Protein labs keep asking us for a way to purify milligrams of one protein without slicing up gels. I want a continuous-elution preparative electrophoresis cell: the sample runs down a gel, and each band is washed out as it leaves the gel and pumped to a fraction collector. We'd build about 300 a year. It's a premium instrument, so cost comes after clean fractions and long life. We have a general plastics and machine shop with saws, lathes, mills, printers, cementing and annealing, and suppliers for glass, ceramics, rubber, mouldings, castings, sheet metal and catalogue parts.

Gels need at least 3 cm² of cross-section and up to 100 mm of height, poured to the nearest millimetre, and users want to watch the dye front. Rating is 500 V DC and 20 W, in buffer at 4 to 50 °C. Our cooling pump moves 100 ml/min of tank buffer through 3.1 mm bore hose, and that buffer shouldn't warm by more than 5 °C. Elution runs at 1 ml/min for 12 hours unattended, with 500 ml of upper electrode buffer. Proteins above 10 kDa mustn't escape into the tank. Labs strip and wash the cell after every run, by hand without tools, no joint above 3 N m. They use mild detergent and dilute bleach, never an autoclave.

The rest of the system exists. The cell hangs in a tank with a 168 mm opening, at most 230 mm below its rim and 200 mm across above it, and weighs under 2 kg dry. The lid has two 4 mm sockets, 41.7 and 72.7 mm from the centre on one radius, for plugs with tips 128 mm above the rim. The tank's socket is under the outer one, for a plug tip 14 mm below the rim. Lifting the lid must cut the power, and no live metal may be in a finger's reach (IEC 61010). The casting stand has a flat top, four 1/4-20 holes on a 92 mm circle and a centre pin for a 1.5 mm eluate bore. Lines to other equipment end in Luer locks (ISO 80369-7).

**Design reasoning**

**Heat decides the shape of the gel**

20 W in a gel of 3.3 cm² by 100 mm is 0.6 W/cm³. A solid rod of that section is 20.6 mm thick, and its centre would run 6×10⁵ × 0.0103² / (4 × 0.6) = 26.5 °C above its skin. The bands would bow and smear. I cast the gel as a ring instead, between a glass tube of 28 mm bore and a cooled core of 19 mm. The ring is 4.5 mm thick with an area of π/4 × (28² − 19²) = 332 mm². With both faces cooled, its middle is only 6×10⁵ × 0.00225² / (2 × 0.6) = 2.5 °C warmer.

The core must insulate electrically and still conduct heat. If half the heat goes inwards, a 3 mm wall of glass drops about 5 °C and the same wall of alumina about 0.2 °C. The core is therefore glazed alumina, with a 13 mm bore. The outer tube is borosilicate, 32 mm outside, so the dye front shows. Its engraved millimetre scale runs from 6 to 135 mm above the gel's lower face.

Coolant enters a cross hole in the cap at the foot of the column, passes up a feedline and through the chamber floor, and reaches the core head. It runs down one side of a silicone divider in the core and up the other. At 100 ml/min it warms by 20 / (1.67 × 4.18) = 2.9 °C.

**Sweeping out each band**

Eluate must leave from the centre, where the casting stand's pin fixes a 1.5 mm bore. Buffer therefore enters round the rim of a 50 mm porous frit under the gel, flows inwards and rises in a glass capillary through the core. The capillary holds 201.5 × 1.77 = 0.36 ml, about 20 seconds of flow.

A single feed hole would wash one side harder than the other. A silicone gasket with twelve flutes and twelve drop holes spreads the flow. Its unbroken bead presses a 6,000 Da dialysis membrane against the base, which holds protein back while current passes. A second porous disc backs the membrane over a 40 mm window.

**Two reservoirs, one inside the other**

Twelve hours at 1 ml/min needs 720 ml. A bottle on the bench 300 mm below the cell would put about 3 kPa across the gel. I put the elution buffer in an outer ring round the upper electrode buffer, so both start at similar levels.

The outer wall is 177.8 mm tube, 4.8 mm thick, and the inner wall 114.3 mm tube, 6.35 mm thick. Up to the notch where the lines leave, 83 mm above the floor, the outer ring holds about 0.97 litre, less the small volume of the lines. In 12 hours its level falls by 62 mm, which puts some 45 mm of water between the two reservoirs at the end, or 0.4 kPa.

**Joints for wet hands**

The chamber must part from the column, and its two ports must stand over the cap's for a run. A neck screwed straight onto the column would stop wherever its thread ran tight. A plain neck with a captive M68 × 2 ring nut can be set at any angle. The small O-ring is squeezed 2.5 to 2 mm, which takes an estimated 110 N. The user turns the chamber while the nut is off and only its weight rests on the ring, then tightens.

The core locks by two lugs in a 90° bayonet. A screw thread would need several turns, with three ports on top. The bayonet's roof falls 5 mm a turn, 2.3° at the 20 mm radius where it bears, so friction holds it. It draws the head's shoulder onto the collar and so squares the core in the glass. Rubber cords give the click.

Four captive thumb screws join cap and base, on the stand's 92 mm circle. They are PET, because metal in the tank buffer would corrode in the field. The gasket and large O-ring push back with an estimated 370 N, which is 93 N a screw, or 5 MPa in the 4.8 mm waist. On the casting stand, where the gasket's bead is pressed flat, it may be twice that. Tightening to 0.3 N m on the hard stop pulls about 0.3 / (0.2 × 0.00635) = 240 N, or 13 MPa before twist, so PET's creep at 50 °C is still to be checked.

**500 volts in a wet vessel**

The lid feeds both upper pins, so lifting it breaks the circuit. The inner pin's lead runs down a closed post to a platinum loop on the inner floor. The outer post carries a dry link to the downward pin for the tank. That pin ends 10 mm behind an 8 mm mouth, which a 12 mm test finger cannot enter.

**Making 300 a year**

Moulds for a 178 mm clear chamber would not pay at this number. Walls and posts are cut from cast acrylic tube, the floor is milled from 6.35 mm sheet, and neck, connector, cap and base are turned, with milling where they aren't round. The cap is also polished clear. The core head is milled, and the thumb screws are turned from PET rod with a milled hexagon. All acrylic is annealed at 80 °C before cementing, since solvent crazes stressed parts. The ring nut is turned PVC. Of the rubber parts we make, only the gasket earns a mould, as its bead, lip and flutes are hard to cut in rubber. The core is pressed, fired, ground and glazed.

Acrylic grows far more than glass: over 46 °C a 33 mm socket changes by about 0.1 mm. The glass is therefore bonded with clear elastic adhesive in 0.5 mm a side, and centred by a short 32.2 mm land.

O-rings, frits, membrane, Luer fittings, tubing, platinum wire and 4 mm plugs are bought.

**Putting it together**

The nut goes over the neck before the floor is cemented on, which makes it captive. Walls and anode post follow, then the terminals. The cathode post is wired and closed on the bench, then cemented in under a gauge that spaces the pins. The scale's lowest lines are inked, and the glass is bonded into connector and cap. The capillary is bonded into the head, divider and tip seal slide onto it, and the core is bonded over them. Core, frit stack and base close the column, the chamber goes on top, and the lines come last.

**Against the brief**

Gel section is met at 3.3 cm² against 3, and the 100 mm height with a scale from 6 to 135 mm in 1 mm steps; a gel under 6 mm has no scale. Watching the dye front is met above the last 5 mm of gel. The lowest 18 mm sits inside the cap, where frosted acrylic would hide it, so the cap is polished clear, with clear adhesive round the glass and the scale carried down behind it and inked, as the adhesive would hide bare engraving; the view past the gasket, in the last 5 mm, is to be tested, and if it fails the grey gasket must become clear. The coolant's rise is met at 2.9 °C against 5. Elution volume is met with about 16 hours' supply for 12; evenness of the sweep, and purity with milligrams loaded, are to be tested. The inner reservoir takes 500 ml at about 65 mm of its 101.6 mm depth. Retention above 10 kDa rests on the membrane's rating and is to be tested.

Width is met at 177.8 mm of 200, the loose lines aside, and depth below the rim at 205.5 mm of 230. The 167.6 mm step has 0.4 mm of play in the 168 mm opening but grows 0.35 mm by 50 °C, so its tolerance must be worked out with the tank's. Dry mass is met at about 1.5 kg of 2. The lid's pins are met, 41.7 and 72.7 mm out with tips 285 + 29 − 186 = 128 mm above the rim, as are the stand (1/4-20 on 92 mm, 1.5 mm bore), the 3.1 mm hose and the Luer locks; the pump hose's far end has a barbed Luer lock too, as a plain end would miss the Luer one. The tank's is met in position, 72.7 mm out and 14 mm below the rim, but its socket must be slim enough to enter the 8 mm mouth, which is to be checked. The lid cuts the power, and the finger rule is met by the sizes; the formal IEC 61010 test remains. Insulation at 500 V, and the bonds at 4 and 50 °C, are to be tested. Stripping takes no tools, only a nut, four thumb screws, a quarter turn and Luer locks, but whether fingers reach the two lock rings inside the reservoir easily is to be tested. Hand torque is to be tested: I estimate 2.5 N m at the ring nut and 0.3 N m at a thumb screw, against 3. Detergent and dilute bleach suit the plastics, rubber, glass and ceramic, but bleach attacks the cellulose membrane, so the instructions have the disc lifted out first, and it is supplied as a consumable. Bleach can also pit the gilt bronze pins, which must be kept dry. Alcohol and acetone craze acrylic, so the instructions forbid them. Long life isn't shown: threads, bonds and seals need a wash-cycle test. Cost is not costed.

Some weak spots stay open. The terminals are cemented in, so a broken electrode is a factory repair; unless the buyer agrees to that, they and the cathode post, with its wire, must be made removable. The anode post stands free above the floor and dislikes sideways knocks, so it needs a brace. The two lock rings on the core head sit deep in the inner reservoir, about 7 mm apart at their corners, and must move apart if fingers can't turn them. The soft pump hose bends over an unnotched inner wall, only its own 6.4 mm below the outer rim, so that wall needs a notch too. Tipping on a bench I can't accept: broken glass cuts, and IEC 61010-1 asks for 10°. On narrow feet beside the window even the empty cell would tip at an estimated 8°. The base therefore has eight feet round its rim: with both reservoirs full the mass acts some 225 mm up, so four feet there, 40 mm out, would barely hold to 10°, while eight, 52 mm out, hold to an estimated 13°. Two shallower ribs between them stiffen the base against the gasket's push.

design.py (build123d, millimetres) builds the pieces and their assembly, and ends with product, the parts list, where each made piece names the folder of its shop programs. Its other words: bodies: what moves as one, the first standing still; joins: how the copies of a body hold; joints: a tree, each at 0 in the pose drawn; after: joints that move first; holds_by: the pair that keeps a setting, or hand, or load; loose: taken away before the rest moves; lifted: off the floor for this move; stops: copies that meet at the end of a range; order: each copy with the way it comes from, and how far; show: about six seconds of the product at work; comes_out: pulls right out; bends: pressed aside as the other moves; part_of: the larger machine; in_place: wound, tied or threaded where it sits; yearly: how many are made in a year; spec: the ratings, loads, sizes and flows of such a product; turn: leaves its place by turning; lead: screwed in along its way; harnesses: wires and cables with their ends, holds and runs, cut to length. Part 1 of 2:

FILE: design.py
"""Continuous-elution preparative electrophoresis cell: upper chamber, gel column and cooling core."""
from math import atan, cos, degrees, radians, sin, sqrt, tan

from build123d import *


# Heights (_Z) run up the cell's axis from the lower face of the gel.
UP = (Align.CENTER, Align.CENTER, Align.MIN)
DOWN = (Align.CENTER, Align.CENTER, Align.MAX)
EDGE = 0.5
CEMENT = 0.1  # play in solvent-cemented seats
BOND = 1  # play for elastic adhesive, which lets acrylic swell and warm round glass and ceramic
FINE_BOND = 0.3  # the same round the capillary
LAND_H = 3  # at the floor of a bonded socket, a close land centres the glass or the core

# Gel tube and its millimetre scale
GLASS_D, GLASS_BORE = 32, 28
GLASS_Z, GLASS_TOP, LAND_D = 2, 150, 32.2  # it stands on a ledge in the cap
GLASS_L = GLASS_TOP - GLASS_Z
TICK_HEIGHTS, TICK_W, TICK_DEPTH, TICK_ANGLE = range(6, 136), 0.4, 0.08, 32  # inked behind the cap

# Elution base and cap
BASE_D, BASE_T = 114.3, 7
RIB_X, RIB_T, RIB_H, RIB_L = 23, 5, 8.5, 80  # two like ribs stiffen the base
LEGS, LEG_R, LEG_D, LEG_H = 8, 52, 8, 12.5  # out at the rim, so that the full cell doesn't tip on a bench
CAP_T, CAP_RIM_T, CAP_STEP_D, CAP_CHAMFER = 18, 10, 108, 2
POCKET_D, POCKET_H, BOSS_D = 73, 5, 38
SCREW_R, SCREWS = 46, 4
FEED_R, FEED_ANGLE, INTAKE_R, INTAKE_ANGLE = 35, -135, 44, -45
FEED_D, INTAKE_D, INTAKE_Z = 2, 3, 6.5

# Frit stack and fluted gasket
FRIT_D, FRIT_T, MEMBRANE_D, MEMBRANE_T = 50, 1.5, 60, 0.1
WELL_D, WELL_H = 60.4, 1.1  # the membrane's rim is sealed on this floor
DISH_D, DISH_RIM, DISH_H = 50.4, 52.4, FRIT_T + MEMBRANE_T  # centres the elution frit
SUPPORT_D, SUPPORT_T, SUPPORT_PRESS, WINDOW_D = 45, 2.7, 0.06, 40
SUPPORT_DEPTH = DISH_H  # flush with the dish's floor, so that it backs the elution frit under the gasket's lip
GASKET_D, GASKET_BORE, GASKET_T = 68, 37, POCKET_H  # 40 Shore A, stretched on the cap's boss
BEAD_D, BEAD_FOOT, BEAD_CREST, BEAD_SQUEEZE = 56.5, 2.4, 1, 0.9
BEAD_H = WELL_H - MEMBRANE_T + BEAD_SQUEEZE
LIP_D, LIP_FOOT, LIP_CREST, LIP_H = 41, 1.2, 0.4, 0.8  # squeezed by its whole height
FLUTES, FLUTE_W, FLUTE_H, DROP_R, DROP_D = 12, 3, 2, 25, 2.5

# O-rings of 50 Shore A, squeezed a fifth in face grooves
CORD, GROOVE_W, GROOVE_H = 2.5, 3.4, 2
LARGE_RING, SMALL_RING, RING_STRETCH = 74, 52, 1  # stretched, so that they stay in their grooves

# Captive thumb screws, 1/4-20 UNC, through the whole base; the waist would break before that thread strips
SCREW_D, SCREW_PITCH, SCREW_L, SCREW_THREAD = 6.35, 1.27, CAP_T + BASE_T, 8
SCREW_WAIST, SCREW_TAPER, SCREW_ROOT, SCREW_DRILL, SCREW_ROOM = 4.8, 2, 0.4, 5.1, 7
KNOB_AF, KNOB_D, KNOB_H, KNOB_CHAMFER = 12.7, 14.2, 12.7, 0.8

# Connector, ring nut and neck: M68 x 2
UNION_D, UNION_PITCH, THREAD_LEAD_IN, LEAD_IN = 68, 2, 1.3, 1
CONNECTOR_Z, CONNECTOR_D, THREAD_Z, SHOULDER_Z = 136, 63.5, 149.5, 162
COLLAR_D, COLLAR_BORE, COLLAR_Z, FUNNEL_Z, THROAT = 50.4, 38, 183, 156, 2
NUT_Z, NUT_H, NUT_D, NUT_BAND_D, NUT_BAND_H, NUT_LIP = 153, 18.5, 74, 77.5, 2, 3
NUT_RIBS, NUT_RIB_W, NUT_RIB_START, NUT_CHAMFER = 12, 2.2, 2.5, 1.5
NUT_RIB_ROOT = 1.6  # the cutter's radius beside each rib
NUT_EYE, NUT_RELIEF = 61.6, 3
NECK_D, NECK_BORE = 61, 50.8
FLANGE_D, SPIGOT_D = 65.4, 57

# Bayonet: the roof of each track falls as a self-locking ramp, which draws the head's shoulder down on the collar.
# Just before that, each lug squeezes past a rubber detent.
LUG_R, LUG_D, LUG_Z, LUG_T, LUG_PLAY, LOCK_TURN = 15.5, 11.4, 165, 4, 0.3, 90
TRACK_W, TRACK_Z, MOUTH_D = LUG_D + 2 * LUG_PLAY, LUG_Z - LUG_PLAY, 15
RAMP_LEAD, RAMP_LEAN, OVERRUN = 5, 4, 6  # mm a turn, degrees across, and spare degrees of track
BITE_R, BITE_ANGLE = 20, 11.4  # where the lug's leading edge meets the ramp
DETENT_D, DETENT_L, DETENT_Z, DETENT_R, DETENT_ANGLE = 3, 20, 162, 22.1, 6

# Cooling core: its ground neck is bonded into the head, and its tip ends at the frit
CORE_D = 19
CORE_BORE, CORE_L, CORE_NECK, CORE_TIP, TIP_BORE = 13, 174, 16, 5, 4.6
CAPILLARY_D, CAPILLARY_BORE, CAPILLARY_L = 3, 1.5, 201.5
HEAD_Z, HEAD_H, HEAD_D, HEAD_W, GRIP_D = 158, 49, 37.9, 24, 50
LOADING_R, LOADING_D = 12.5, 5  # grooves that lead the sample's loading guide between core and glass
HEAD_PORT_R, DUCT_R, DUCT_D = 18.5, 4.8, 3
DIVIDER_Z, DIVIDER_BORE, DIVIDER_QUARTER = 13, 2.9, [(6.7, 0.5), (2.5, 0.8), (1, 2.5)]
DIVIDER_L, SOCKET_H, GUIDE_H = CORE_L - DIVIDER_Z, CORE_L - HEAD_Z, COLLAR_Z - HEAD_Z
SEAL_D, SEAL_BORE, PORT_SEAL_L = 5, 3, 3.5  # silicone sleeves, squeezed in the core's tip and under the studs

# Upper chamber, from inch sizes of cast tube and sheet
FLOOR_Z, FLOOR_T, STEP_D, STEP_H = 183.5, 6.35, 167.6, 2.5  # the step sits in the lower tank
WALL_Z = FLOOR_Z + FLOOR_T
OUTER_D, OUTER_T, OUTER_H, NOTCH_W, NOTCH_H = 177.8, 4.8, 108, 9.5, 25
INNER_D, INNER_T, INNER_H = 114.3, 6.35, 101.6
ELUTION_PORT, COOLING_PORT = (70, 0), (0, 46)

# Electrodes
POST_D, POST_BORE, POST_FLAT, POST_TOP = 19.05, 12.7, 9, WALL_Z + INNER_H
CATHODE_X, CATHODE_POST_Z = -41.7, WALL_Z + 8
ANODE_X, ANODE_POST_Z = -72.7, 162
POST_SEAT, PLUG_SEAT = 18.5, 13.2  # machined, as raw tube is too coarse for cement
POST_SPIGOT_L = WALL_Z + EDGE - ANODE_POST_Z
PLUG_H, PLUG_BORE, FOOT_H, FOOT_BORE = 8, 4.1, 4, 0.5
LINK_PIN_Z, GUARD_BORE = 201, 8  # the live pin ends 10 behind a mouth too small for a finger (IEC 61010)
PIN_Z = 285
PIN_D, PIN_L, PIN_NOSE, PIN_AF, PIN_HEX_H, PIN_NUT_H = 4, 29, 1.5, 7, 2.5, 3.2  # 4 mm plug on an M4 stud
STUD_L, STUD_PITCH, STUD_THREAD, CUP_D, CUP_H = 13, 0.7, 8, 0.8, 3
SPRING_Z, SPRING_L, SPRING_D, SPRING_T, SPRING_SEAT, LEAVES = 16, 9.5, 4.4, 0.2, 3.5, 8
WIRE_D, WIRE_BEND, LOOP_R, LOOP_ANGLE = 0.254, 2, 35, 340
WIRE_TOP = LINK_PIN_Z + STUD_L  # both posts take the same lead
WIRE_DROP = WIRE_TOP - WALL_Z - WIRE_D / 2
WIRE_RUN = -CATHODE_X - sqrt((LOOP_R + WIRE_BEND) ** 2 - WIRE_BEND ** 2) - WIRE_BEND
WIRE_TURN = degrees(atan((-CATHODE_X - WIRE_BEND - WIRE_RUN) / WIRE_BEND))

# Luer lock fittings (ISO 80369-7) on 1/4-28 UNF ports. A stud seals on a sleeve in a blind port, and on a washer under the floor.
PORT_D, PORT_PITCH, PORT_THREAD, PORT_DEPTH, PORT_DRILL = 6.35, 0.907, 5, 8, 5.5
PORT_TAP = 6.5
WASHER_D, WASHER_T, WASHER_SET = 8.8, 1, 0.8
PANEL_THREAD = FLOOR_T + WASHER_SET
PORT_AF, PORT_HEX_H, PORT_H, HUB_D, LUER_BORE = 7.9, 3.5, 10.5, 6.5, 2.3
LUER_MOUTH, LUER_TIP, LUER_TAPER, LUER_L, LUER_IN = 4.29, 3.96, 0.06, 8.5, 5.9
LUER_LUGS, LUER_LUG_T, LOCK_D, LOCK_LEAD, LOCK_AF, LOCK_H, LUER_PROUD = 7.78, 1.1, 8, 5, 10.4, 9.5, 2.2
STEM_D, STEM_L = 5.5, 4.5
SWIVEL_D, SWIVEL_LIP, SWIVEL_PLAY = 7, 2, 0.2
LOCK_CREST, LOCK_ROOT_W, LOCK_CREST_W, LOCK_START = 7, 0.75, 0.3, -110  # the lock ring's two-start thread
LUER_ROOT, LOCK_END, LUER_END = LUER_TIP + LUER_TAPER * LUER_L, STEM_L + LOCK_H, STEM_L + LOCK_H + LUER_PROUD
COUPLED = PORT_H + LUER_END - LUER_IN
BARB_L, BARB_RATIOS, BARB_BORE = 8, (1.1, 1.25, 0.95), 0.74  # stem, crest, tip and passage over the bore of the line

# The core's two coolant ports are alike, and the loop takes the nearer one.
LINE, PUMP_HOSE, OUTLET = (4.8, 3.1), (6.4, 3.1), (3.2, 1.6)
ELUTION_WAY = [(62, 19, 140), (46, 24, 124), (24, 30, 111), (-16, 41, 100), (-36, 46, 96)]
COOLING_WAY = [(-15, 38, 136), (-25, 31, 119), (-33, 30, 102), (-40, 38, 90), (-45, 51, 86), (-51, 65, 90), (-55, 76, 98)]
LOOP_WAY = [(-11, 42, 215), (-16, 35, 236), (-22, 23, 254), (-28, 5, 267), (-28, -4, 271)]
PUMP_WAY = [(15, -13, 252), (23, -10, 269), (37, -5, 285), (54, 4, 296), (74, 12, 291), (87, 18, 281), (94, 24, 268),
            (95, 33, 249), (92, 41, 227), (85, 46, 203), (74, 49, 176), (58, 51, 156), (35, 54, 140), (10, 60, 130), (-15, 72, 129),
            (-38, 88, 137), (-58, 105, 156), (-80, 121, 187), (-88, 122, 212), (-92, 114, 236), (-97, 96, 263), (-101, 74, 289), (-104, 54, 310)]
OUTLET_WAY = [(5, 2, 255), (11, 6, 275), (8, 11, 298), (-10, 18, 312), (-29, 24, 302), (-37, 25, 280), (-38, 22, 256), (-38, 21, 248)]

TILT = degrees(atan((OUTER_D - BASE_D) / 2 / (FLOOR_Z + STEP_H + BASE_T - EDGE)))
CELL = Pos(0, 0, BASE_D / 2 * cos(radians(TILT)) + (BASE_T - EDGE) * sin(radians(TILT))) * Rot(0, TILT - 90, 0)
CHAMBER, COLUMN = CELL * Rot(0, 0, 12), CELL * Rot(0, 0, -8)
BAYONET = CELL * Rot(0, 0, 40)
FLIP = Rot(180, 0, 0)


def polar(r, angle):
    return r * cos(radians(angle)), r * sin(radians(angle))


SCREW_PLACES = [polar(SCREW_R, 360 / SCREWS * k) for k in range(SCREWS)]
FEED_PORT, INTAKE_PORT = polar(FEED_R, FEED_ANGLE), polar(INTAKE_R, INTAKE_ANGLE)
DETENT_PLACES = [polar(DETENT_R, entry - LOCK_TURN + DETENT_ANGLE) for entry in (0, 180)]
HEAD_PORTS = [(0, -HEAD_PORT_R), (0, 0), (0, HEAD_PORT_R)]  # coolant out, eluate out, coolant in
DUCTS = [(Vector(0, side * DUCT_R, SOCKET_H), Vector(0, side * HEAD_PORT_R, HEAD_H - PORT_DEPTH)) for side in (-1, 1)]
DIVIDER_SECTION = [(sx * x, sy * y) for sx, sy in ((1, 1), (-1, 1), (-1, -1), (1, -1)) for x, y in DIVIDER_QUARTER[::sx * sy]]


def turned(*profile):
    """A body of revolution from (radius, height) corners."""
    with BuildPart() as part:
        with BuildSketch(Plane.XZ):
            Polygon(*profile, align=None)
        revolve(axis=Axis.Z)
    return part.part


def tube(d, bore, length):
    with BuildPart() as part:
        with BuildSketch():
            Circle(d / 2)
            Circle(bore / 2, mode=Mode.SUBTRACT)
        extrude(amount=length)
    return part.part


def port_hole():
    """A flat-bottomed 1/4-28 port, down from its face."""
    return turned((0, 0), (0, -PORT_DEPTH), (PORT_DRILL / 2, -PORT_DEPTH), (PORT_DRILL / 2, -PORT_TAP), (PORT_D / 2, -PORT_TAP), (PORT_D / 2, 0))


def ring_groove(ring, face):
    return Pos(0, 0, face - GROOVE_H) * tube(ring + RING_STRETCH + 2 * GROOVE_W, ring + RING_STRETCH, GROOVE_H)


def wall(d, thickness, height):
    with BuildPart() as part:
        add(tube(d, d - 2 * thickness, height))
        chamfer(part.edges().group_by(Axis.Z)[-1], EDGE)
    return part.part


def make_outer_wall():
    with BuildPart() as part:
        add(wall(OUTER_D, OUTER_T, OUTER_H))
        with BuildSketch(Plane.YZ), Locations((0, OUTER_H)):  # the outgoing lines pass under the lid here
            SlotOverall(2 * NOTCH_H, NOTCH_W, rotation=90)
        extrude(amount=OUTER_D, mode=Mode.SUBTRACT)
    return part.part


def make_inner_wall():
    return wall(INNER_D, INNER_T, INNER_H)


def make_chamber_floor():
    with BuildPart() as part:
        Cylinder(OUTER_D / 2, FLOOR_T, align=UP)
        add(tube(OUTER_D, STEP_D, STEP_H), mode=Mode.SUBTRACT)
        Hole(SPIGOT_D / 2)
        with Locations((ANODE_X, 0)):
            Hole(POST_SEAT / 2)
        with Locations(ELUTION_PORT, COOLING_PORT):
            Hole(PORT_D / 2)
    return part.part


def make_neck():
    flange, seat, top = NUT_Z + NUT_H - NUT_LIP - SHOULDER_Z, FLOOR_Z - SHOULDER_Z, WALL_Z - SHOULDER_Z
    with BuildPart() as part:
        for d, height in ((FLANGE_D, flange), (NECK_D, seat), (SPIGOT_D - CEMENT, top)):
            Cylinder(d / 2, height, align=UP)
        Hole(NECK_BORE / 2)
        chamfer(part.edges().group_by(Axis.Z)[0], EDGE)
    return part.part


def make_ring_nut():
    band, lip, body, rim = NUT_H - NUT_BAND_H, NUT_H - NUT_LIP, NUT_D / 2, NUT_BAND_D / 2
    with BuildPart() as part:
        add(turned((UNION_D / 2, 0), (body - NUT_CHAMFER, 0), (body, NUT_RIB_START), (rim - EDGE, NUT_RIB_START), (rim, NUT_RIB_START + EDGE),
                   (rim, NUT_H - EDGE), (rim - EDGE, NUT_H), (NUT_EYE / 2, NUT_H), (NUT_EYE / 2, lip), (UNION_D / 2, lip)))
        with BuildSketch(Plane.XY.offset(NUT_RIB_START)) as bays:
            Circle(rim + 2 * NUT_RIB_ROOT)
            Circle(body, mode=Mode.SUBTRACT)
            with PolarLocations(rim, NUT_RIBS):
                Rectangle(6 * NUT_RIB_ROOT, NUT_RIB_W, mode=Mode.SUBTRACT)
            fillet([v for v in bays.vertices() if Vector(v.X, v.Y).length < rim], NUT_RIB_ROOT)
        extrude(amount=band - NUT_RIB_START, mode=Mode.SUBTRACT)
    return part.part


def make_cathode_post():
    """Shut at its foot, so that neither buffer nor the cathode's hydrogen reaches the lead."""
    with BuildPart() as part:
        add(tube(POST_D, POST_BORE, POST_TOP - CATHODE_POST_Z))
        Cylinder(PLUG_SEAT / 2, FOOT_H, align=UP, mode=Mode.SUBTRACT)
        with Locations((0, 0, PIN_Z - PLUG_H - CATHODE_POST_Z)):
            Cylinder(PLUG_SEAT / 2, INNER_H, align=UP, mode=Mode.SUBTRACT)
        split(bisect_by=Plane.YZ.offset(-POST_FLAT))  # the flat is cemented to the inner wall, flush with its rim
    return part.part


def make_anode_post():
    """Keeps the link wire dry; its lower end shrouds the pin that plugs into the tank."""
    with BuildPart() as part:
        add(tube(POST_D, POST_BORE, POST_TOP - ANODE_POST_Z))
        add(tube(POST_D, POST_SEAT - CEMENT, POST_SPIGOT_L), mode=Mode.SUBTRACT)
        for floor, way in ((PIN_Z - PLUG_H, UP), (LINK_PIN_Z + PLUG_H, DOWN)):
            with Locations((0, 0, floor - ANODE_POST_Z)):
                Cylinder(PLUG_SEAT / 2, INNER_H, align=way, mode=Mode.SUBTRACT)
    return part.part


def make_post_plug():
    return tube(PLUG_SEAT - CEMENT, PLUG_BORE, PLUG_H)


def make_post_foot():
    return tube(PLUG_SEAT - CEMENT, FOOT_BORE, FOOT_H)


def make_finger_guard():
    return tube(PLUG_SEAT - CEMENT, GUARD_BORE, PLUG_H)


def make_contact_pin():
    with BuildPart() as part:
        Cylinder(PIN_D / 2, PIN_L, align=UP)
        fillet(part.edges().sort_by(Axis.Z)[-1], PIN_NOSE)
        Cylinder(PIN_D / 2, STUD_L, align=DOWN)
        chamfer(part.edges().sort_by(Axis.Z)[0], EDGE)
        with BuildSketch():
            RegularPolygon(PIN_AF / 2, 6, major_radius=False)
        extrude(amount=PIN_HEX_H)
        add(Pos(0, 0, SPRING_Z) * tube(PIN_D, SPRING_SEAT, SPRING_L), mode=Mode.SUBTRACT)
        with Locations((0, 0, -STUD_L)):  # solder cup
            Cylinder(CUP_D / 2, CUP_H, align=UP, mode=Mode.SUBTRACT)
    return part.part


def make_pin_nut():
    with BuildPart() as part:
        with BuildSketch():
            RegularPolygon(PIN_AF / 2, 6, major_radius=False)
        extrude(amount=PIN_NUT_H)
        Hole(PIN_D / 2)
    return part.part


def make_lantern_spring():
    """Rolled from strip with an open seam. Its leaves stand over 4 mm, and lengthen in the groove as a socket closes them."""
    length, foot, belly = SPRING_L - 0.1, SPRING_SEAT / 2 + SPRING_T, SPRING_D / 2
    outside = [(foot, 0), (foot, 1.5), (belly, length / 2 - 1), (belly, length / 2 + 1), (foot, length - 1.5), (foot, length)]
    with BuildPart() as part:
        add(turned(*outside, *[(r - SPRING_T, z) for r, z in reversed(outside)]))
        with Locations((0, 0, length / 2)), PolarLocations(PIN_D / 2, LEAVES):
            Box(1.5, 0.4, length - 2.4, mode=Mode.SUBTRACT)
        with Locations((PIN_D / 2, 0)):
            Box(1.5, 0.2, length, align=UP, mode=Mode.SUBTRACT)
    return part.part


def make_cathode():
    """Soft platinum wire, potted in the post's foot and laid by hand once round the floor of the inner reservoir."""
    with BuildPart() as part:
        with BuildLine() as path:
            drop = Line((CATHODE_X, 0, WIRE_DROP), (CATHODE_X, 0, WIRE_BEND))
            knee = TangentArc(drop @ 1, (CATHODE_X + WIRE_BEND, 0, 0), tangent=drop % 1)
            run = Line(knee @ 1, knee @ 1 + (WIRE_RUN, 0, 0))
            turn = JernArc(run @ 1, run % 1, WIRE_BEND, WIRE_TURN)
            JernArc(turn @ 1, turn % 1, LOOP_R, -LOOP_ANGLE)
        with BuildSketch(Plane(drop @ 0)):
            Circle(WIRE_D / 2)
        sweep(path=path.wire())
    return part.part


def make_gel_tube():
    with BuildPart() as part:
        add(tube(GLASS_D, GLASS_BORE, GLASS_L))
        with Locations(*[(GLASS_D / 2, 0, z - GLASS_Z) for z in TICK_HEIGHTS]):
            Box(2 * TICK_DEPTH, GLASS_D, TICK_W, mode=Mode.SUBTRACT)
    return part.part


def ramp():
    """The roof over the track that starts at +x, with the locked lug's top as z = 0."""
    start, span, half = -LOCK_TURN - 45, 180, TRACK_W / 4
    low, lean = RAMP_LEAD * (start + LOCK_TURN + BITE_ANGLE) / 360, half * tan(radians(RAMP_LEAN))
    with BuildPart() as part:
        with BuildSketch(Plane.XZ):
            Polygon((BITE_R - half, lean), (BITE_R + half, -lean), (BITE_R + half, 2 * LUG_T), (BITE_R - half, 2 * LUG_T), align=None)
        sweep(path=Edge.make_helix(RAMP_LEAD, RAMP_LEAD * span / 360, BITE_R), is_frenet=True)
    return Pos(0, 0, low) * Rot(0, 0, start) * part.part


def track():
    roof = Pos(0, 0, LUG_Z + LUG_T - TRACK_Z) * ramp()
    with BuildPart() as part:
        with BuildSketch():
            SlotArc(Edge.make_circle(LUG_R, start_angle=-LOCK_TURN - OVERRUN, end_angle=0), TRACK_W)
            Circle(COLLAR_BORE / 2 - 1, mode=Mode.SUBTRACT)
        extrude(amount=2 * LUG_T)
        add(roof, mode=Mode.SUBTRACT)
    return part.part


def make_connector():
    thread, shoulder, top, seat, funnel, floor = (z - CONNECTOR_Z for z in (THREAD_Z, SHOULDER_Z, COLLAR_Z, GLASS_TOP, FUNNEL_Z, TRACK_Z))
    body, crest, collar, bore, socket = CONNECTOR_D / 2, UNION_D / 2, COLLAR_D / 2, COLLAR_BORE / 2, (GLASS_D + BOND) / 2
    lug_track = track()
    with BuildPart() as part:
        add(turned((socket, 0), (body - LEAD_IN, 0), (body, LEAD_IN), (body, thread), (crest, thread + crest - body),
                   (crest, shoulder - THREAD_LEAD_IN), (crest - THREAD_LEAD_IN, shoulder), (collar, shoulder),
                   (collar, top - LEAD_IN), (collar - LEAD_IN, top), (bore + LEAD_IN, top), (bore, top - LEAD_IN), (bore, funnel),
                   (GLASS_BORE / 2, seat + THROAT), (GLASS_BORE / 2, seat), (LAND_D / 2, seat), (LAND_D / 2, seat - LAND_H), (socket, seat - LAND_H)))
        add(ring_groove(SMALL_RING, shoulder), mode=Mode.SUBTRACT)
        with Locations((0, 0, floor)), PolarLocations(0, 2):
            add(lug_track, mode=Mode.SUBTRACT)
        with Locations((0, 0, top)), PolarLocations(LUG_R, 2):  # entry grooves
            CounterSinkHole(TRACK_W / 2, MOUTH_D / 2, top - floor, 90)
        with Locations(*[(*place, top) for place in DETENT_PLACES]):
            Cylinder((DETENT_D + CEMENT) / 2, COLLAR_Z - DETENT_Z, align=DOWN, mode=Mode.SUBTRACT)
    return part.part


def make_detent():
    """A length of rubber cord that stands into the track."""
    return disc(DETENT_D, DETENT_L)


def make_elution_cap():
    rim, step, bore = BASE_D / 2, CAP_STEP_D / 2, (GLASS_D + BOND) / 2
    port = port_hole()
    with BuildPart() as part:
        add(turned((POCKET_D / 2, 0), (rim - EDGE, 0), (rim, EDGE), (rim, CAP_RIM_T - EDGE), (rim - EDGE, CAP_RIM_T), (step, CAP_RIM_T),
                   (step, CAP_T - CAP_CHAMFER), (step - CAP_CHAMFER, CAP_T), (bore, CAP_T), (bore, GLASS_Z + LAND_H),
                   (LAND_D / 2, GLASS_Z + LAND_H), (LAND_D / 2, GLASS_Z), (GLASS_BORE / 2, GLASS_Z), (GLASS_BORE / 2, 0),
                   (BOSS_D / 2, 0), (BOSS_D / 2, POCKET_H), (POCKET_D / 2, POCKET_H)))
        with Locations(*SCREW_PLACES):  # tapped above, so that the screws stay captive
            Hole(SCREW_D / 2)
            Cylinder(SCREW_ROOM / 2, CAP_RIM_T, align=UP, mode=Mode.SUBTRACT)
        with Locations((*FEED_PORT, CAP_T), (*INTAKE_PORT, CAP_T)):
            add(port, mode=Mode.SUBTRACT)
        with Locations(FEED_PORT):  # down to the ring channel round the gasket
            Hole(FEED_D / 2)
        with Locations((*INTAKE_PORT, INTAKE_Z - INTAKE_D)):
            Cylinder(INTAKE_D / 2, CAP_T, align=UP, mode=Mode.SUBTRACT)
        with BuildSketch(Plane((*INTAKE_PORT, INTAKE_Z), z_dir=INTAKE_PORT)):  # tank buffer is drawn in at the rim
            Circle(INTAKE_D / 2)
        extrude(amount=rim, mode=Mode.SUBTRACT)
    return part.part


def make_elution_base():
    """Its feet stand clear of the screws and let buffer reach the window."""
    seat = SUPPORT_DEPTH + SUPPORT_T
    with BuildPart() as part:
        Cylinder(BASE_D / 2, BASE_T, align=DOWN)
        chamfer(part.edges().filter_by(GeomType.CIRCLE), EDGE)
        with Locations(*[(side * (RIB_X + RIB_T / 2), 0, -BASE_T) for side in (-1, 1)]):
            Box(RIB_T, RIB_L, RIB_H, align=DOWN)
        with Locations((0, 0, -BASE_T)), PolarLocations(LEG_R, LEGS, 180 / LEGS):
            Cylinder(LEG_D / 2, LEG_H, align=DOWN)
        add(turned((0, 0), (WELL_D / 2, 0), (WELL_D / 2, -WELL_H), (DISH_RIM / 2, -WELL_H), (DISH_D / 2, -DISH_H),
                   (SUPPORT_D / 2 + EDGE, -DISH_H), (SUPPORT_D / 2, -DISH_H - 2 * EDGE), (SUPPORT_D / 2, -seat),
                   (WINDOW_D / 2, -seat), (WINDOW_D / 2, -BASE_T), (0, -BASE_T)), mode=Mode.SUBTRACT)
        add(ring_groove(LARGE_RING, 0), mode=Mode.SUBTRACT)
        with Locations(*SCREW_PLACES):
            Hole(SCREW_D / 2)
    return part.part


def make_thumb_screw():
    knob, waist, crest, run_out = KNOB_D / 2, SCREW_WAIST / 2, SCREW_D / 2, SCREW_THREAD - SCREW_L
    with BuildPart() as part:
        add(turned((0, -SCREW_L), (waist, -SCREW_L), (crest, crest - waist - SCREW_L), (crest, run_out), (waist, run_out + SCREW_TAPER), (waist, 0),
                   (knob - KNOB_CHAMFER, 0), (knob, KNOB_CHAMFER), (knob, KNOB_H - KNOB_CHAMFER), (knob - KNOB_CHAMFER, KNOB_H), (0, KNOB_H)))
        fillet(part.edges().filter_by(GeomType.CIRCLE).filter_by_position(Axis.Z, -0.1, 0.1).sort_by(SortBy.RADIUS)[0], SCREW_ROOT)
        with BuildSketch():
            RegularPolygon(KNOB_AF / 2, 6, major_radius=False)
        extrude(amount=SCREW_L, both=True, mode=Mode.INTERSECT)
    return part.part


def make_fluted_gasket():
    """Its unbroken bead seals on the membrane. Buffer runs round the rim, along the flutes on top, which also
    take the air off the pocket's roof, and drops to the frit inside the bead. The lip inside the drop holes
    seals the tube's foot on the flat casting stand, and holds the frit down in a run."""
    with BuildPart() as part:
        add(tube(GASKET_D, GASKET_BORE, GASKET_T))
        for d, foot, crest, height in ((BEAD_D, BEAD_FOOT, BEAD_CREST, BEAD_H), (LIP_D, LIP_FOOT, LIP_CREST, LIP_H)):
            add(turned(((d - foot) / 2, 0), ((d + foot) / 2, 0), ((d + crest) / 2, -height), ((d - crest) / 2, -height)))
        with BuildSketch(Plane.XY.offset(GASKET_T)), PolarLocations(GASKET_D / 2, FLUTES):
            SlotCenterToCenter(GASKET_D - 2 * DROP_R, FLUTE_W)
        extrude(amount=-FLUTE_H, mode=Mode.SUBTRACT)
        with PolarLocations(DROP_R, FLUTES):
            Hole(DROP_D / 2)
    return part.part


def make_dialysis_membrane():
    """A wet disc, as it lies in the base's dish."""
    under = [(0, -DISH_H), (DISH_D / 2, -DISH_H), (DISH_RIM / 2, -WELL_H), (MEMBRANE_D / 2, -WELL_H)]
    return turned(*under, *[(r, z + MEMBRANE_T) for r, z in reversed(under)])


def disc(d, thickness):
    with BuildPart() as part:
        Cylinder(d / 2, thickness, align=DOWN)
    return part.part


def make_support_frit():
    with BuildPart() as part:
        Cylinder((SUPPORT_D + SUPPORT_PRESS) / 2, SUPPORT_T, align=DOWN)
        Cylinder(WINDOW_D / 2 - 0.2, BASE_T - SUPPORT_DEPTH, align=DOWN)  # flush below, so that no air is trapped
    return part.part


def make_o_ring(bore):
    with BuildPart() as part:
        Torus((bore + CORD) / 2, CORD / 2)
    return part.part


def core_flank(stock=0):
    body, neck, step = CORE_D / 2 + stock, CORE_NECK / 2 + stock, HEAD_Z - EDGE
    return [(body, EDGE + stock), (body, step + neck - body), (neck, step), (neck, CORE_L + stock)]


def make_cooling_core(stock=0):
    """The mouth's chamfer leads the divider in, and the floor's cone the tip seal."""
    bore, tip, top = CORE_BORE / 2, TIP_BORE / 2, CORE_L + stock
    return turned((tip, 0), (CORE_D / 2 - EDGE, 0), *core_flank(stock), (bore + EDGE, top), (bore, top - 2 * EDGE),
                  (bore, CORE_TIP + bore - tip), (tip, CORE_TIP))


def make_seal(length):
    return tube(SEAL_D, SEAL_BORE, length)


def make_capillary():
    return tube(CAPILLARY_D, CAPILLARY_BORE, CAPILLARY_L)


def make_divider():
    """Centres the capillary; its two soft fins bear on the core's bore and part it into a falling and a rising side."""
    with BuildPart() as part:
        with BuildSketch():
            Polygon(*DIVIDER_SECTION, align=None)
            Circle(DIVIDER_BORE / 2, mode=Mode.SUBTRACT)
        extrude(amount=DIVIDER_L)
    return part.part


def make_core_head():
    """Buffer reaches the gel past its two flats. The grip's underside is the shoulder that squares the core on the collar."""
    port = port_hole()
    with BuildPart() as part:
        for d, low, high in ((HEAD_D, 0, GUIDE_H), (GRIP_D, GUIDE_H, HEAD_H)):
            with BuildSketch(Plane.XY.offset(low)):
                Circle(d / 2)
                Rectangle(HEAD_W, d + 1, mode=Mode.INTERSECT)
            extrude(amount=high - low)
        chamfer(part.edges().group_by(Axis.Z)[0] + part.edges().group_by(Axis.Z)[-1], LEAD_IN)
        with BuildSketch(Plane.XY.offset(LUG_Z - HEAD_Z)), PolarLocations(LUG_R, 2, -LOCK_TURN):
            Circle(LUG_D / 2)
        extrude(amount=LUG_T)
        Cylinder((CORE_NECK + BOND) / 2, SOCKET_H - LAND_H, align=UP, mode=Mode.SUBTRACT)
        Cylinder((CORE_NECK + CEMENT) / 2, SOCKET_H, align=UP, mode=Mode.SUBTRACT)
        Hole((CAPILLARY_D + FINE_BOND) / 2)
        with PolarLocations(LOADING_R, 2):
            Hole(LOADING_D / 2)
        with Locations(*[(*place, HEAD_H) for place in HEAD_PORTS]):
            add(port, mode=Mode.SUBTRACT)
        for low, high in DUCTS:
            with BuildSketch(Plane((low + high) / 2, z_dir=high - low)):
                Circle(DUCT_D / 2)
            extrude(amount=((high - low).length + DUCT_D) / 2, both=True, mode=Mode.SUBTRACT)
    return part.part


def barb(bore):
    """A hose tail for that bore, up from z = 0."""
    stem, crest, tip = (bore / 2 * ratio for ratio in BARB_RATIOS)
    length = min(BARB_L, 3 * bore)
    return turned((0, 0), (stem, 0), (stem, length / 2), (crest, length / 2), (tip, length), (0, length))


def make_luer_port(stud=PORT_THREAD, bore=None):
    """Female Luer lock on a 1/4-28 stud, on a hose tail for that bore, or on both."""
    with BuildPart() as part:
        with BuildSketch():
            RegularPolygon(PORT_AF / 2, 6, major_radius=False)
        extrude(amount=PORT_HEX_H)
        Cylinder(HUB_D / 2, PORT_H, align=UP)
        with BuildSketch(Plane.XY.offset(PORT_H)):
            Circle(LUER_LUGS / 2)
            Rectangle(LOCK_D, 3, mode=Mode.INTERSECT)
        extrude(amount=-LUER_LUG_T)
        if stud:
            Cylinder(PORT_D / 2, stud, align=DOWN)
        if bore:
            add(Pos(0, 0, -stud) * FLIP * barb(bore))
        Hole((BARB_BORE * bore if bore else LUER_BORE) / 2)
        with Locations((0, 0, PORT_H)):
            Cone((LUER_MOUTH - LUER_TAPER * LUER_L) / 2, LUER_MOUTH / 2, LUER_L, align=DOWN, mode=Mode.SUBTRACT)
    return part.part


def lock_collar(hexagon, lip):
    with BuildPart() as part:
        with BuildSketch(Plane.XY.offset(-STEM_L)) as grip:
            if hexagon:
                RegularPolygon(LOCK_AF / 2, 6, major_radius=False)
                fillet(grip.vertices(), 1.5)
            else:
                Circle(LOCK_AF / 2)
        extrude(amount=-LOCK_H)
        chamfer(part.edges().group_by(Axis.Z)[-1], EDGE)
        with Locations((0, 0, -LOCK_END)):
            Cylinder(LOCK_D / 2, LOCK_H - lip, align=UP, mode=Mode.SUBTRACT)
    return part.part


def luer_cone(bore, *collars):
    """Male Luer down from z = 0, with a hose tail above."""
    with BuildPart() as part:
        Cylinder(STEM_D / 2, LUER_END - LUER_L, align=DOWN)
        with Locations((0, 0, -LUER_END)):
            Cone(LUER_TIP / 2, LUER_ROOT / 2, LUER_L, align=UP)
        add([barb(bore), *collars])
        Hole(BARB_BORE * bore / 2)
    return part.part


def make_luer_plug(hexagon):
    return luer_cone(LINE[1], lock_collar(hexagon, LOCK_H + LUER_PROUD - LUER_L))


def make_swivel_luer(bore):
    """Its lock ring turns and slides between a flange and a bead, so that the line isn't twisted."""
    flange = Pos(0, 0, -STEM_L - SWIVEL_LIP) * disc(SWIVEL_D, LOCK_H + LUER_PROUD - LUER_L - SWIVEL_LIP)
    return luer_cone(bore, flange, disc(STEM_D + 3 * SWIVEL_PLAY, EDGE))


def lock_thread():
    root, crest = LOCK_D / 2 + 0.05, LOCK_CREST / 2
    with BuildPart() as part:
        with BuildSketch(Plane.XZ):
            Polygon((root, -LOCK_ROOT_W / 2), (root, LOCK_ROOT_W / 2), (crest, LOCK_CREST_W / 2), (crest, -LOCK_CREST_W / 2), align=None)
        sweep(path=Edge.make_helix(LOCK_LEAD, LOCK_LEAD, root), is_frenet=True)
    return part.part


def make_lock_ring():
    """Its thread hooks under the port's lugs and draws the cone home."""
    collar, start = lock_collar(True, SWIVEL_LIP), lock_thread()
    with BuildPart() as part:
        add(collar)
        Hole((STEM_D + SWIVEL_PLAY) / 2)
        with Locations((0, 0, EDGE - LOCK_END)), PolarLocations(0, 2, LOCK_START):
            add(start)
    return part.part


def line_end(way):
    """Where the fitting sits on a line's free end."""
    ahead = (Vector(way[-1]) - Vector(way[-2])).normalized()
    return CELL * Plane(Vector(way[-1]) + ahead * BARB_L, z_dir=-ahead).location


def make_line(size, fitting, way):
    """Tubing that leaves a fitting along its tail, and ends straight."""
    start, end = (Plane(CELL.inverse() * place) for place in (fitting, line_end(way)))
    with BuildPart() as part:
        with BuildLine() as path:
            tail = Line(start.origin, start.origin + start.z_dir * BARB_L)
            Spline(tail @ 1, *way, tangents=(start.z_dir, -end.z_dir), tangent_scalars=(1, 1))
            Line(way[-1], end.origin)
        with BuildSketch(start):
            Circle(size[0] / 2)
            Circle(size[1] / 2, mode=Mode.SUBTRACT)
        sweep(path=path.wire())
    return part.part


def at(frame, x=0, y=0, z=0):
    return list((frame * Pos(x, y, z)).position)


def along(frame, x=0, y=0, z=1):
    return list((frame * Pos(x, y, z)).position - frame.position)


ELUTION_TAP, COOLING_TAP = (CHAMBER * Pos(*place, FLOOR_Z - WASHER_SET) * FLIP for place in (ELUTION_PORT, COOLING_PORT))
CAP_FEED, CAP_INTAKE = (COLUMN * Pos(*place, CAP_T) for place in (FEED_PORT, INTAKE_PORT))
CORE_OUT, ELUATE_OUT, CORE_IN = (BAYONET * Pos(*place, HEAD_Z + HEAD_H) for place in HEAD_PORTS)
PLUGGED = Pos(0, 0, COUPLED)
PINS = [CHAMBER * Pos(CATHODE_X, 0, PIN_Z), CHAMBER * Pos(ANODE_X, 0, PIN_Z), CHAMBER * Pos(ANODE_X, 0, LINK_PIN_Z) * FLIP]
KNOBS = [COLUMN * Pos(*place, CAP_T) for place in SCREW_PLACES]

if __name__ == "__main__":
    pin, spring, plug, nut = make_contact_pin(), make_lantern_spring(), make_post_plug(), make_pin_nut()
    screw, detent, port, ring = make_thumb_screw(), make_detent(), make_luer_port(), make_lock_ring()
    seal, washer = make_seal(PORT_SEAL_L), tube(WASHER_D, PORT_D, WASHER_T)
    white_plug, clear_plug = make_luer_plug(hexagon=True), make_luer_plug(hexagon=False)
    assembly = Compound(children=[
        CHAMBER * Pos(0, 0, FLOOR_Z) * make_chamber_floor(),  # Chamber floor-1
        CHAMBER * Pos(0, 0, WALL_Z) * make_outer_wall(),  # Outer wall-1
        CHAMBER * Pos(0, 0, WALL_Z) * make_inner_wall(),  # Inner wall-1
        CHAMBER * Pos(0, 0, SHOULDER_Z) * make_neck(),  # Neck-1
        CELL * Pos(0, 0, NUT_Z) * Rot(0, 0, 8) * make_ring_nut(),  # Ring nut-1
        CHAMBER * Pos(CATHODE_X, 0, CATHODE_POST_Z) * make_cathode_post(),  # Cathode post-1
        CHAMBER * Pos(ANODE_X, 0, ANODE_POST_Z) * make_anode_post(),  # Anode post-1
        *[place * FLIP * plug for place in PINS],  # Post plug
        CHAMBER * Pos(CATHODE_X, 0, CATHODE_POST_Z) * make_post_foot(),  # Post foot-1
        CHAMBER * Pos(ANODE_X, 0, ANODE_POST_Z) * make_finger_guard(),  # Finger guard-1
        *[place * pin for place in PINS],  # Contact pin
        *[place * Pos(0, 0, SPRING_Z) * spring for place in PINS],  # Lantern spring
        *[place * Pos(0, 0, -PLUG_H) * FLIP * nut for place in PINS],  # Pin nut
        CHAMBER * Pos(0, 0, WALL_Z + WIRE_D / 2) * make_cathode(),  # Cathode-1
        COLUMN * Pos(0, 0, GLASS_Z) * Rot(0, 0, TICK_ANGLE) * make_gel_tube(),  # Gel tube-1
        BAYONET * Pos(0, 0, CONNECTOR_Z) * make_connector(),  # Connector-1
        *[BAYONET * Pos(*place, DETENT_Z + DETENT_L) * detent for place in DETENT_PLACES],  # Detent
        COLUMN * Pos(0, 0, SHOULDER_Z - GROOVE_H / 2) * make_o_ring(SMALL_RING),  # Small O-ring-1
        COLUMN * make_elution_cap(),  # Elution cap-1
        COLUMN * make_fluted_gasket(),  # Fluted gasket-1
        COLUMN * make_elution_base(),  # Elution base-1
        COLUMN * Pos(0, 0, -GROOVE_H / 2) * make_o_ring(LARGE_RING),  # Large O-ring-1
        COLUMN * disc(FRIT_D, FRIT_T),  # Elution frit-1
        COLUMN * make_dialysis_membrane(),  # Dialysis membrane-1
        COLUMN * Pos(0, 0, -SUPPORT_DEPTH) * make_support_frit(),  # Support frit-1
        *[place * Rot(0, 0, 25) * screw for place in KNOBS],  # Thumb screw
        BAYONET * make_cooling_core(),  # Cooling core-1
        BAYONET * make_capillary(),  # Capillary-1
        BAYONET * make_seal(CORE_TIP),  # Tip seal-1
        BAYONET * Pos(0, 0, DIVIDER_Z) * make_divider(),  # Divider-1
        BAYONET * Pos(0, 0, HEAD_Z) * make_core_head(),  # Core head-1
        *[place * Pos(0, 0, -PORT_DEPTH) * seal for place in (CAP_FEED, CAP_INTAKE, ELUATE_OUT, CORE_IN, CORE_OUT)],  # Port seal
        *[place * port for place in (CAP_FEED, ELUATE_OUT)],  # White port
        *[place * port for place in (CAP_INTAKE, CORE_IN, CORE_OUT)],  # Clear port
        *[place * Pos(0, 0, -WASHER_SET) * washer for place in (ELUTION_TAP, COOLING_TAP)],  # Sealing washer
        ELUTION_TAP * make_luer_port(PANEL_THREAD),  # Floor port-1
        COOLING_TAP * make_luer_port(PANEL_THREAD, LINE[1]),  # Bulkhead port-1
        *[place * white_plug for place in (ELUTION_TAP * PLUGGED, line_end(ELUTION_WAY))],  # White Luer
        *[place * clear_plug for place in (COOLING_TAP * PLUGGED, line_end(COOLING_WAY), line_end(LOOP_WAY), line_end(PUMP_WAY))],  # Clear Luer
        CORE_OUT * PLUGGED * make_swivel_luer(PUMP_HOSE[1]),  # Pump Luer-1
        CORE_OUT * PLUGGED * ring,  # Pump lock ring-1
        ELUATE_OUT * PLUGGED * make_swivel_luer(OUTLET[1]),  # Outlet Luer-1
        ELUATE_OUT * PLUGGED * ring,  # Outlet lock ring-1
        line_end(OUTLET_WAY) * FLIP * make_luer_port(0, OUTLET[1]),  # Outlet port-1
        CELL * make_line(LINE, ELUTION_TAP * PLUGGED, ELUTION_WAY),  # Elution feedline-1
        CELL * make_line(LINE, COOLING_TAP * PLUGGED, COOLING_WAY),  # Cooling feedline-1
        CELL * make_line(LINE, CHAMBER * Pos(*COOLING_PORT, WALL_Z), LOOP_WAY),  # Cooling loop-1
        CELL * make_line(PUMP_HOSE, CORE_OUT * PLUGGED, PUMP_WAY),  # Pump hose-1
        CELL * make_line(OUTLET, ELUATE_OUT * PLUGGED, OUTLET_WAY),  # Outlet line-1
    ])

AXIS, BACK = along(CELL), along(CELL, z=-1)
FROSTED, IVORY, MILKY, STRAW = "frosted clear", "#e6dfc4 plastic", "#e4e3dc plastic", "#dcd8bc translucent"


def made(folder, material="acrylic", finish="clear", **more):
    return {"folder": folder, "material": material, "finish": finish, **more}


def bought(name, material, finish, **more):
    return {"bought": name, "material": material, "finish": finish, **more}


def thread(male, d, pitch, z0, z1, places=((0, 0),)):
    return [{"male": male, "d": d, "pitch": pitch, "from": [*place, z0], "to": [*place, z1]} for place in places]


def copies(name, *numbers):
    return [f"{name}-{n}" for n in numbers]

def put(names, way=AXIS, travel=30):
    return {"put": [names] if isinstance(names, str) else names, "from": way, "travel": travel}


def terminal(n):
    """The steps that mount a pin on its plug, and the plug in its post."""
    out, back = along(PINS[n - 1]), along(PINS[n - 1], z=-1)
    steps = [{"put": [f"Contact pin-{n}", f"Lantern spring-{n}"]}, put(f"Post plug-{n}", back), put(f"Pin nut-{n}", back)]
    return {"group": f"terminal {n}", "steps": steps}, put(f"@terminal {n}", out, 60)


LOCK_COLLAR = thread(False, LOCK_D, LOCK_LEAD, -LOCK_END, LUER_L - LUER_END)  # two starts
PORT_STUD, PANEL_STUD = (thread(True, PORT_D, PORT_PITCH, 0, -stud) for stud in (PORT_THREAD, PANEL_THREAD))
BANANA = "4 mm banana plug with lantern spring, M4 stud and solder cup, gilt"
NUT_FLOAT = FLOOR_Z - NUT_Z - NUT_H - EDGE
NUT_OFF = 360 * NUT_FLOAT / UNION_PITCH
SCREW_OFF, RING_OFF, UNPLUG, COLUMN_OFF, CHAMBER_OFF = 360 * 6, 180, 20, 40, 100
LINE_OFF = COLLAR_Z + 2 * UNPLUG
ALIGNED = -155  # the chamber's turn that brings its ports over the cap's
RING_LIFT = 0.2
HEAD_GRIP, WALL_GRIP = at(CELL, z=HEAD_Z + HEAD_H - 5), at(CHAMBER, 0, (OUTER_T - OUTER_D) / 2, WALL_Z + OUTER_H - 10)
SCREW_NAMES = [f"screw {n + 1}" for n in range(SCREWS)]
UNSCREWED, UNPLUGGED = dict.fromkeys(SCREW_NAMES, SCREW_OFF), {"pump line": LINE_OFF, "outlet": LINE_OFF}
OPENING = [{"pump ring": RING_OFF, "outlet ring": RING_OFF, "nut": NUT_OFF, **UNSCREWED}, dict.fromkeys(UNPLUGGED, UNPLUG),
           {"lock.turn": LOCK_TURN}, {"column": BASE_T, "chamber.slide": NUT_FLOAT - EDGE, "lock.slide": UNPLUG / 2}]

product = {
    "name": "Continuous-elution preparative electrophoresis cell",
    "yearly": 300,
    "part_of": "preparative electrophoresis system: lower buffer tank, lid, pumps and supply",
    "pieces": {
        # Acrylic is also annealed at 80 C between machining and cementing
        "Chamber floor": made("chamber_floor", threads=thread(False, PORT_D, PORT_PITCH, 0, FLOOR_T, (ELUTION_PORT, COOLING_PORT))),
        "Outer wall": made("outer_wall"),
        "Inner wall": made("inner_wall"),
        "Neck": made("neck", finish=FROSTED),
        "Ring nut": made("ring_nut", "PVC", "black plastic", threads=thread(False, UNION_D, UNION_PITCH, 0, NUT_H - NUT_LIP - NUT_RELIEF)),
        "Cathode post": made("cathode_post"),
        "Anode post": made("anode_post"),
        "Post plug": made("post_plug"),
        "Post foot": made("post_foot"),
        "Finger guard": made("finger_guard"),
        "Gel tube": made("gel_tube", "borosilicate glass 3.3"),
        "Connector": made("connector", finish=FROSTED, threads=thread(True, UNION_D, UNION_PITCH, THREAD_Z - CONNECTOR_Z, SHOULDER_Z - CONNECTOR_Z)),
        "Detent": made("detent", "rubber EPDM", "black rubber"),
        "Elution cap": made("elution_cap", threads=thread(False, SCREW_D, SCREW_PITCH, CAP_T, CAP_RIM_T, SCREW_PLACES)
                            + thread(False, PORT_D, PORT_PITCH, CAP_T, CAP_T - PORT_TAP, (FEED_PORT, INTAKE_PORT))),
        "Fluted gasket": made("fluted_gasket", "silicone", "#8c8c92 rubber"),
        "Elution base": made("elution_base", finish=FROSTED, threads=thread(False, SCREW_D, SCREW_PITCH, 0, -BASE_T, SCREW_PLACES)),
        "Thumb screw": made("thumb_screw", "PET", "black plastic", threads=thread(True, SCREW_D, SCREW_PITCH, -SCREW_L, SCREW_THREAD - SCREW_L)),
        "Cooling core": made("cooling_core", "ceramic Al2O3", "#d2a55f glaze"),
        "Capillary": made("capillary", "borosilicate glass 3.3"),
        "Divider": made("divider", "silicone", "white rubber"),
        "Tip seal": made("tip_seal", "silicone", "white rubber"),
        "Port seal": made("port_seal", "silicone", "white rubber"),
        "Core head": made("core_head", finish=FROSTED, threads=thread(False, PORT_D, PORT_PITCH, HEAD_H, HEAD_H - PORT_TAP, HEAD_PORTS)),
        "Cathode": bought(f"platinum wire {WIRE_D}, annealed", "platinum", "silver", flexible=True),
        "Contact pin": bought(BANANA, "phosphor bronze", "gold", threads=thread(True, PIN_D, STUD_PITCH, -STUD_L, STUD_THREAD - STUD_L)),
        "Lantern spring": bought(BANANA, "beryllium copper", "gold", flexible=True),
        "Pin nut": bought("ISO4032 M4", "brass C360", "gold"),
        "Small O-ring": bought(f"ORING {SMALL_RING}x{CORD}", "silicone", "#a8381c rubber"),
        "Large O-ring": bought(f"ORING {LARGE_RING}x{CORD}", "silicone", "#a8381c rubber"),
        "Elution frit": bought(f"porous polyethylene frit {FRIT_D} x {FRIT_T}", "HDPE", "white plastic"),
        "Support frit": bought(f"porous polyethylene frit {SUPPORT_D + SUPPORT_PRESS:g} x {BASE_T - SUPPORT_DEPTH:g}, stepped", "HDPE", "white plastic"),
        "Dialysis membrane": bought("dialysis membrane disc, 6000 Da", "cellulose", "clear"),
        "Sealing washer": bought(f"silicone sealing washer {PORT_D} x {WASHER_D} x {WASHER_T}", "silicone", "white rubber"),
        "White port": bought("female Luer lock to 1/4-28 UNF, white polypropylene", "PP", IVORY, threads=PORT_STUD),
        "Clear port": bought("female Luer lock to 1/4-28 UNF, polypropylene", "PP", MILKY, threads=PORT_STUD),
        "Floor port": bought("female Luer lock, panel mount 1/4-28 UNF, white polypropylene", "PP", IVORY, threads=PANEL_STUD),
        "Bulkhead port": bought("female Luer lock bulkhead, 1/4-28 UNF, barb for 3.1 mm bore", "PP", MILKY, threads=PANEL_STUD),
        "Outlet port": bought(f"female Luer lock, barb for {OUTLET[1]} mm bore, polypropylene", "PP", FROSTED),
        "White Luer": bought("male Luer lock, barb for 3.1 mm bore, white polypropylene", "PP", IVORY, threads=LOCK_COLLAR),
        "Clear Luer": bought("male Luer lock, barb for 3.1 mm bore, polypropylene", "PP", MILKY, threads=LOCK_COLLAR),
        **{f"{line} {name}": bought(f"male Luer with rotating lock ring, barb for {bore} mm bore, polypropylene", "PP", finish)
           for line, bore, finish in (("Pump", PUMP_HOSE[1], MILKY), ("Outlet", OUTLET[1], IVORY)) for name in ("Luer", "lock ring")},
        **{name: bought(f"{material} tubing {d} x {bore}", material, finish, tube=d, flexible=True) for name, material, (d, bore), finish in (
            ("Elution feedline", "soft PVC", LINE, STRAW), ("Cooling feedline", "soft PVC", LINE, STRAW), ("Cooling loop", "soft PVC", LINE, STRAW),
            ("Pump hose", "silicone", PUMP_HOSE, STRAW), ("Outlet line", "soft PVC", OUTLET, "clear"))},
    },
    "bodies": {
        "base": ["Elution base-1", "Large O-ring-1", "Elution frit-1", "Dialysis membrane-1", "Support frit-1"],
        "column": ["Gel tube-1", "Connector-1", "Detent-1", "Detent-2", "Small O-ring-1", "Elution cap-1", "Fluted gasket-1",
                   "White port-1", "Clear port-1", *copies("Port seal", 1, 2)],
        "nut": ["Ring nut-1"],
        "chamber": ["Chamber floor-1", "Outer wall-1", "Inner wall-1", "Neck-1", "Cathode post-1", "Anode post-1", "Cathode-1", "Post foot-1", "Finger guard-1",
                    *[copy for name in ("Post plug", "Contact pin", "Lantern spring", "Pin nut") for copy in copies(name, 1, 2, 3)],
                    "Floor port-1", "Bulkhead port-1", *copies("Sealing washer", 1, 2), *copies("White Luer", 1, 2), *copies("Clear Luer", 1, 2, 3),
                    "Elution feedline-1", "Cooling feedline-1", "Cooling loop-1"],
        **{name: [f"Thumb screw-{n}"] for n, name in enumerate(SCREW_NAMES, 1)},
        "core": ["Core head-1", "Cooling core-1", "Capillary-1", "Divider-1", "Tip seal-1", "White port-2", "Clear port-2", "Clear port-3",
                 *copies("Port seal", 3, 4, 5)],
        "pump line": ["Pump Luer-1", "Pump hose-1", "Clear Luer-4"],
        "pump ring": ["Pump lock ring-1"],
        "outlet": ["Outlet Luer-1", "Outlet line-1", "Outlet port-1"],
        "outlet ring": ["Outlet lock ring-1"],
    },
    "joins": [
        *[[name, "Chamber floor-1", "glue"] for name in ("Outer wall-1", "Inner wall-1", "Neck-1", "Anode post-1")],
        *[[name, "Cathode post-1", "glue"] for name in ("Inner wall-1", "Post plug-1", "Post foot-1")],
        *[[name, "Anode post-1", "glue"] for name in ("Post plug-2", "Post plug-3", "Finger guard-1")],
        *[[f"Pin nut-{n}", f"Contact pin-{n}", "glue"] for n in (1, 2, 3)],  # epoxy locks the nut and seals the stud
        *[[f"Detent-{n}", "Connector-1", "glue"] for n in (1, 2)],
        ["Cathode-1", "Post foot-1", "glue"], ["Cathode-1", "Chamber floor-1", "glue"],  # tacked at spots, so that the loop stays bare
        ["Gel tube-1", "Connector-1", "glue"], ["Gel tube-1", "Elution cap-1", "glue"], ["Fluted gasket-1", "Elution cap-1", "press"],
        ["Support frit-1", "Elution base-1", "press"],  # by hand; the stack then shuts it in on its shoulder
        # The capillary is bonded only behind its port's seal, and is free to grow in the tip seal: the eluate meets no adhesive
        ["Cooling core-1", "Core head-1", "glue"], ["Capillary-1", "Core head-1", "glue"],
        ["Divider-1", "Capillary-1", "press"], ["Divider-1", "Cooling core-1", "press"], ["Tip seal-1", "Cooling core-1", "press"],
        ["White Luer-1", "Floor port-1", "press"], ["Clear Luer-1", "Bulkhead port-1", "press"],  # their collars also screw onto the lugs
        *[[line, end, "press"] for line, *ends in (
            ("Elution feedline-1", "White Luer-1", "White Luer-2"), ("Cooling feedline-1", "Clear Luer-1", "Clear Luer-2"),
            ("Cooling loop-1", "Bulkhead port-1", "Clear Luer-3"), ("Pump hose-1", "Pump Luer-1", "Clear Luer-4"),
            ("Outlet line-1", "Outlet Luer-1", "Outlet port-1")) for end in ends],
    ],
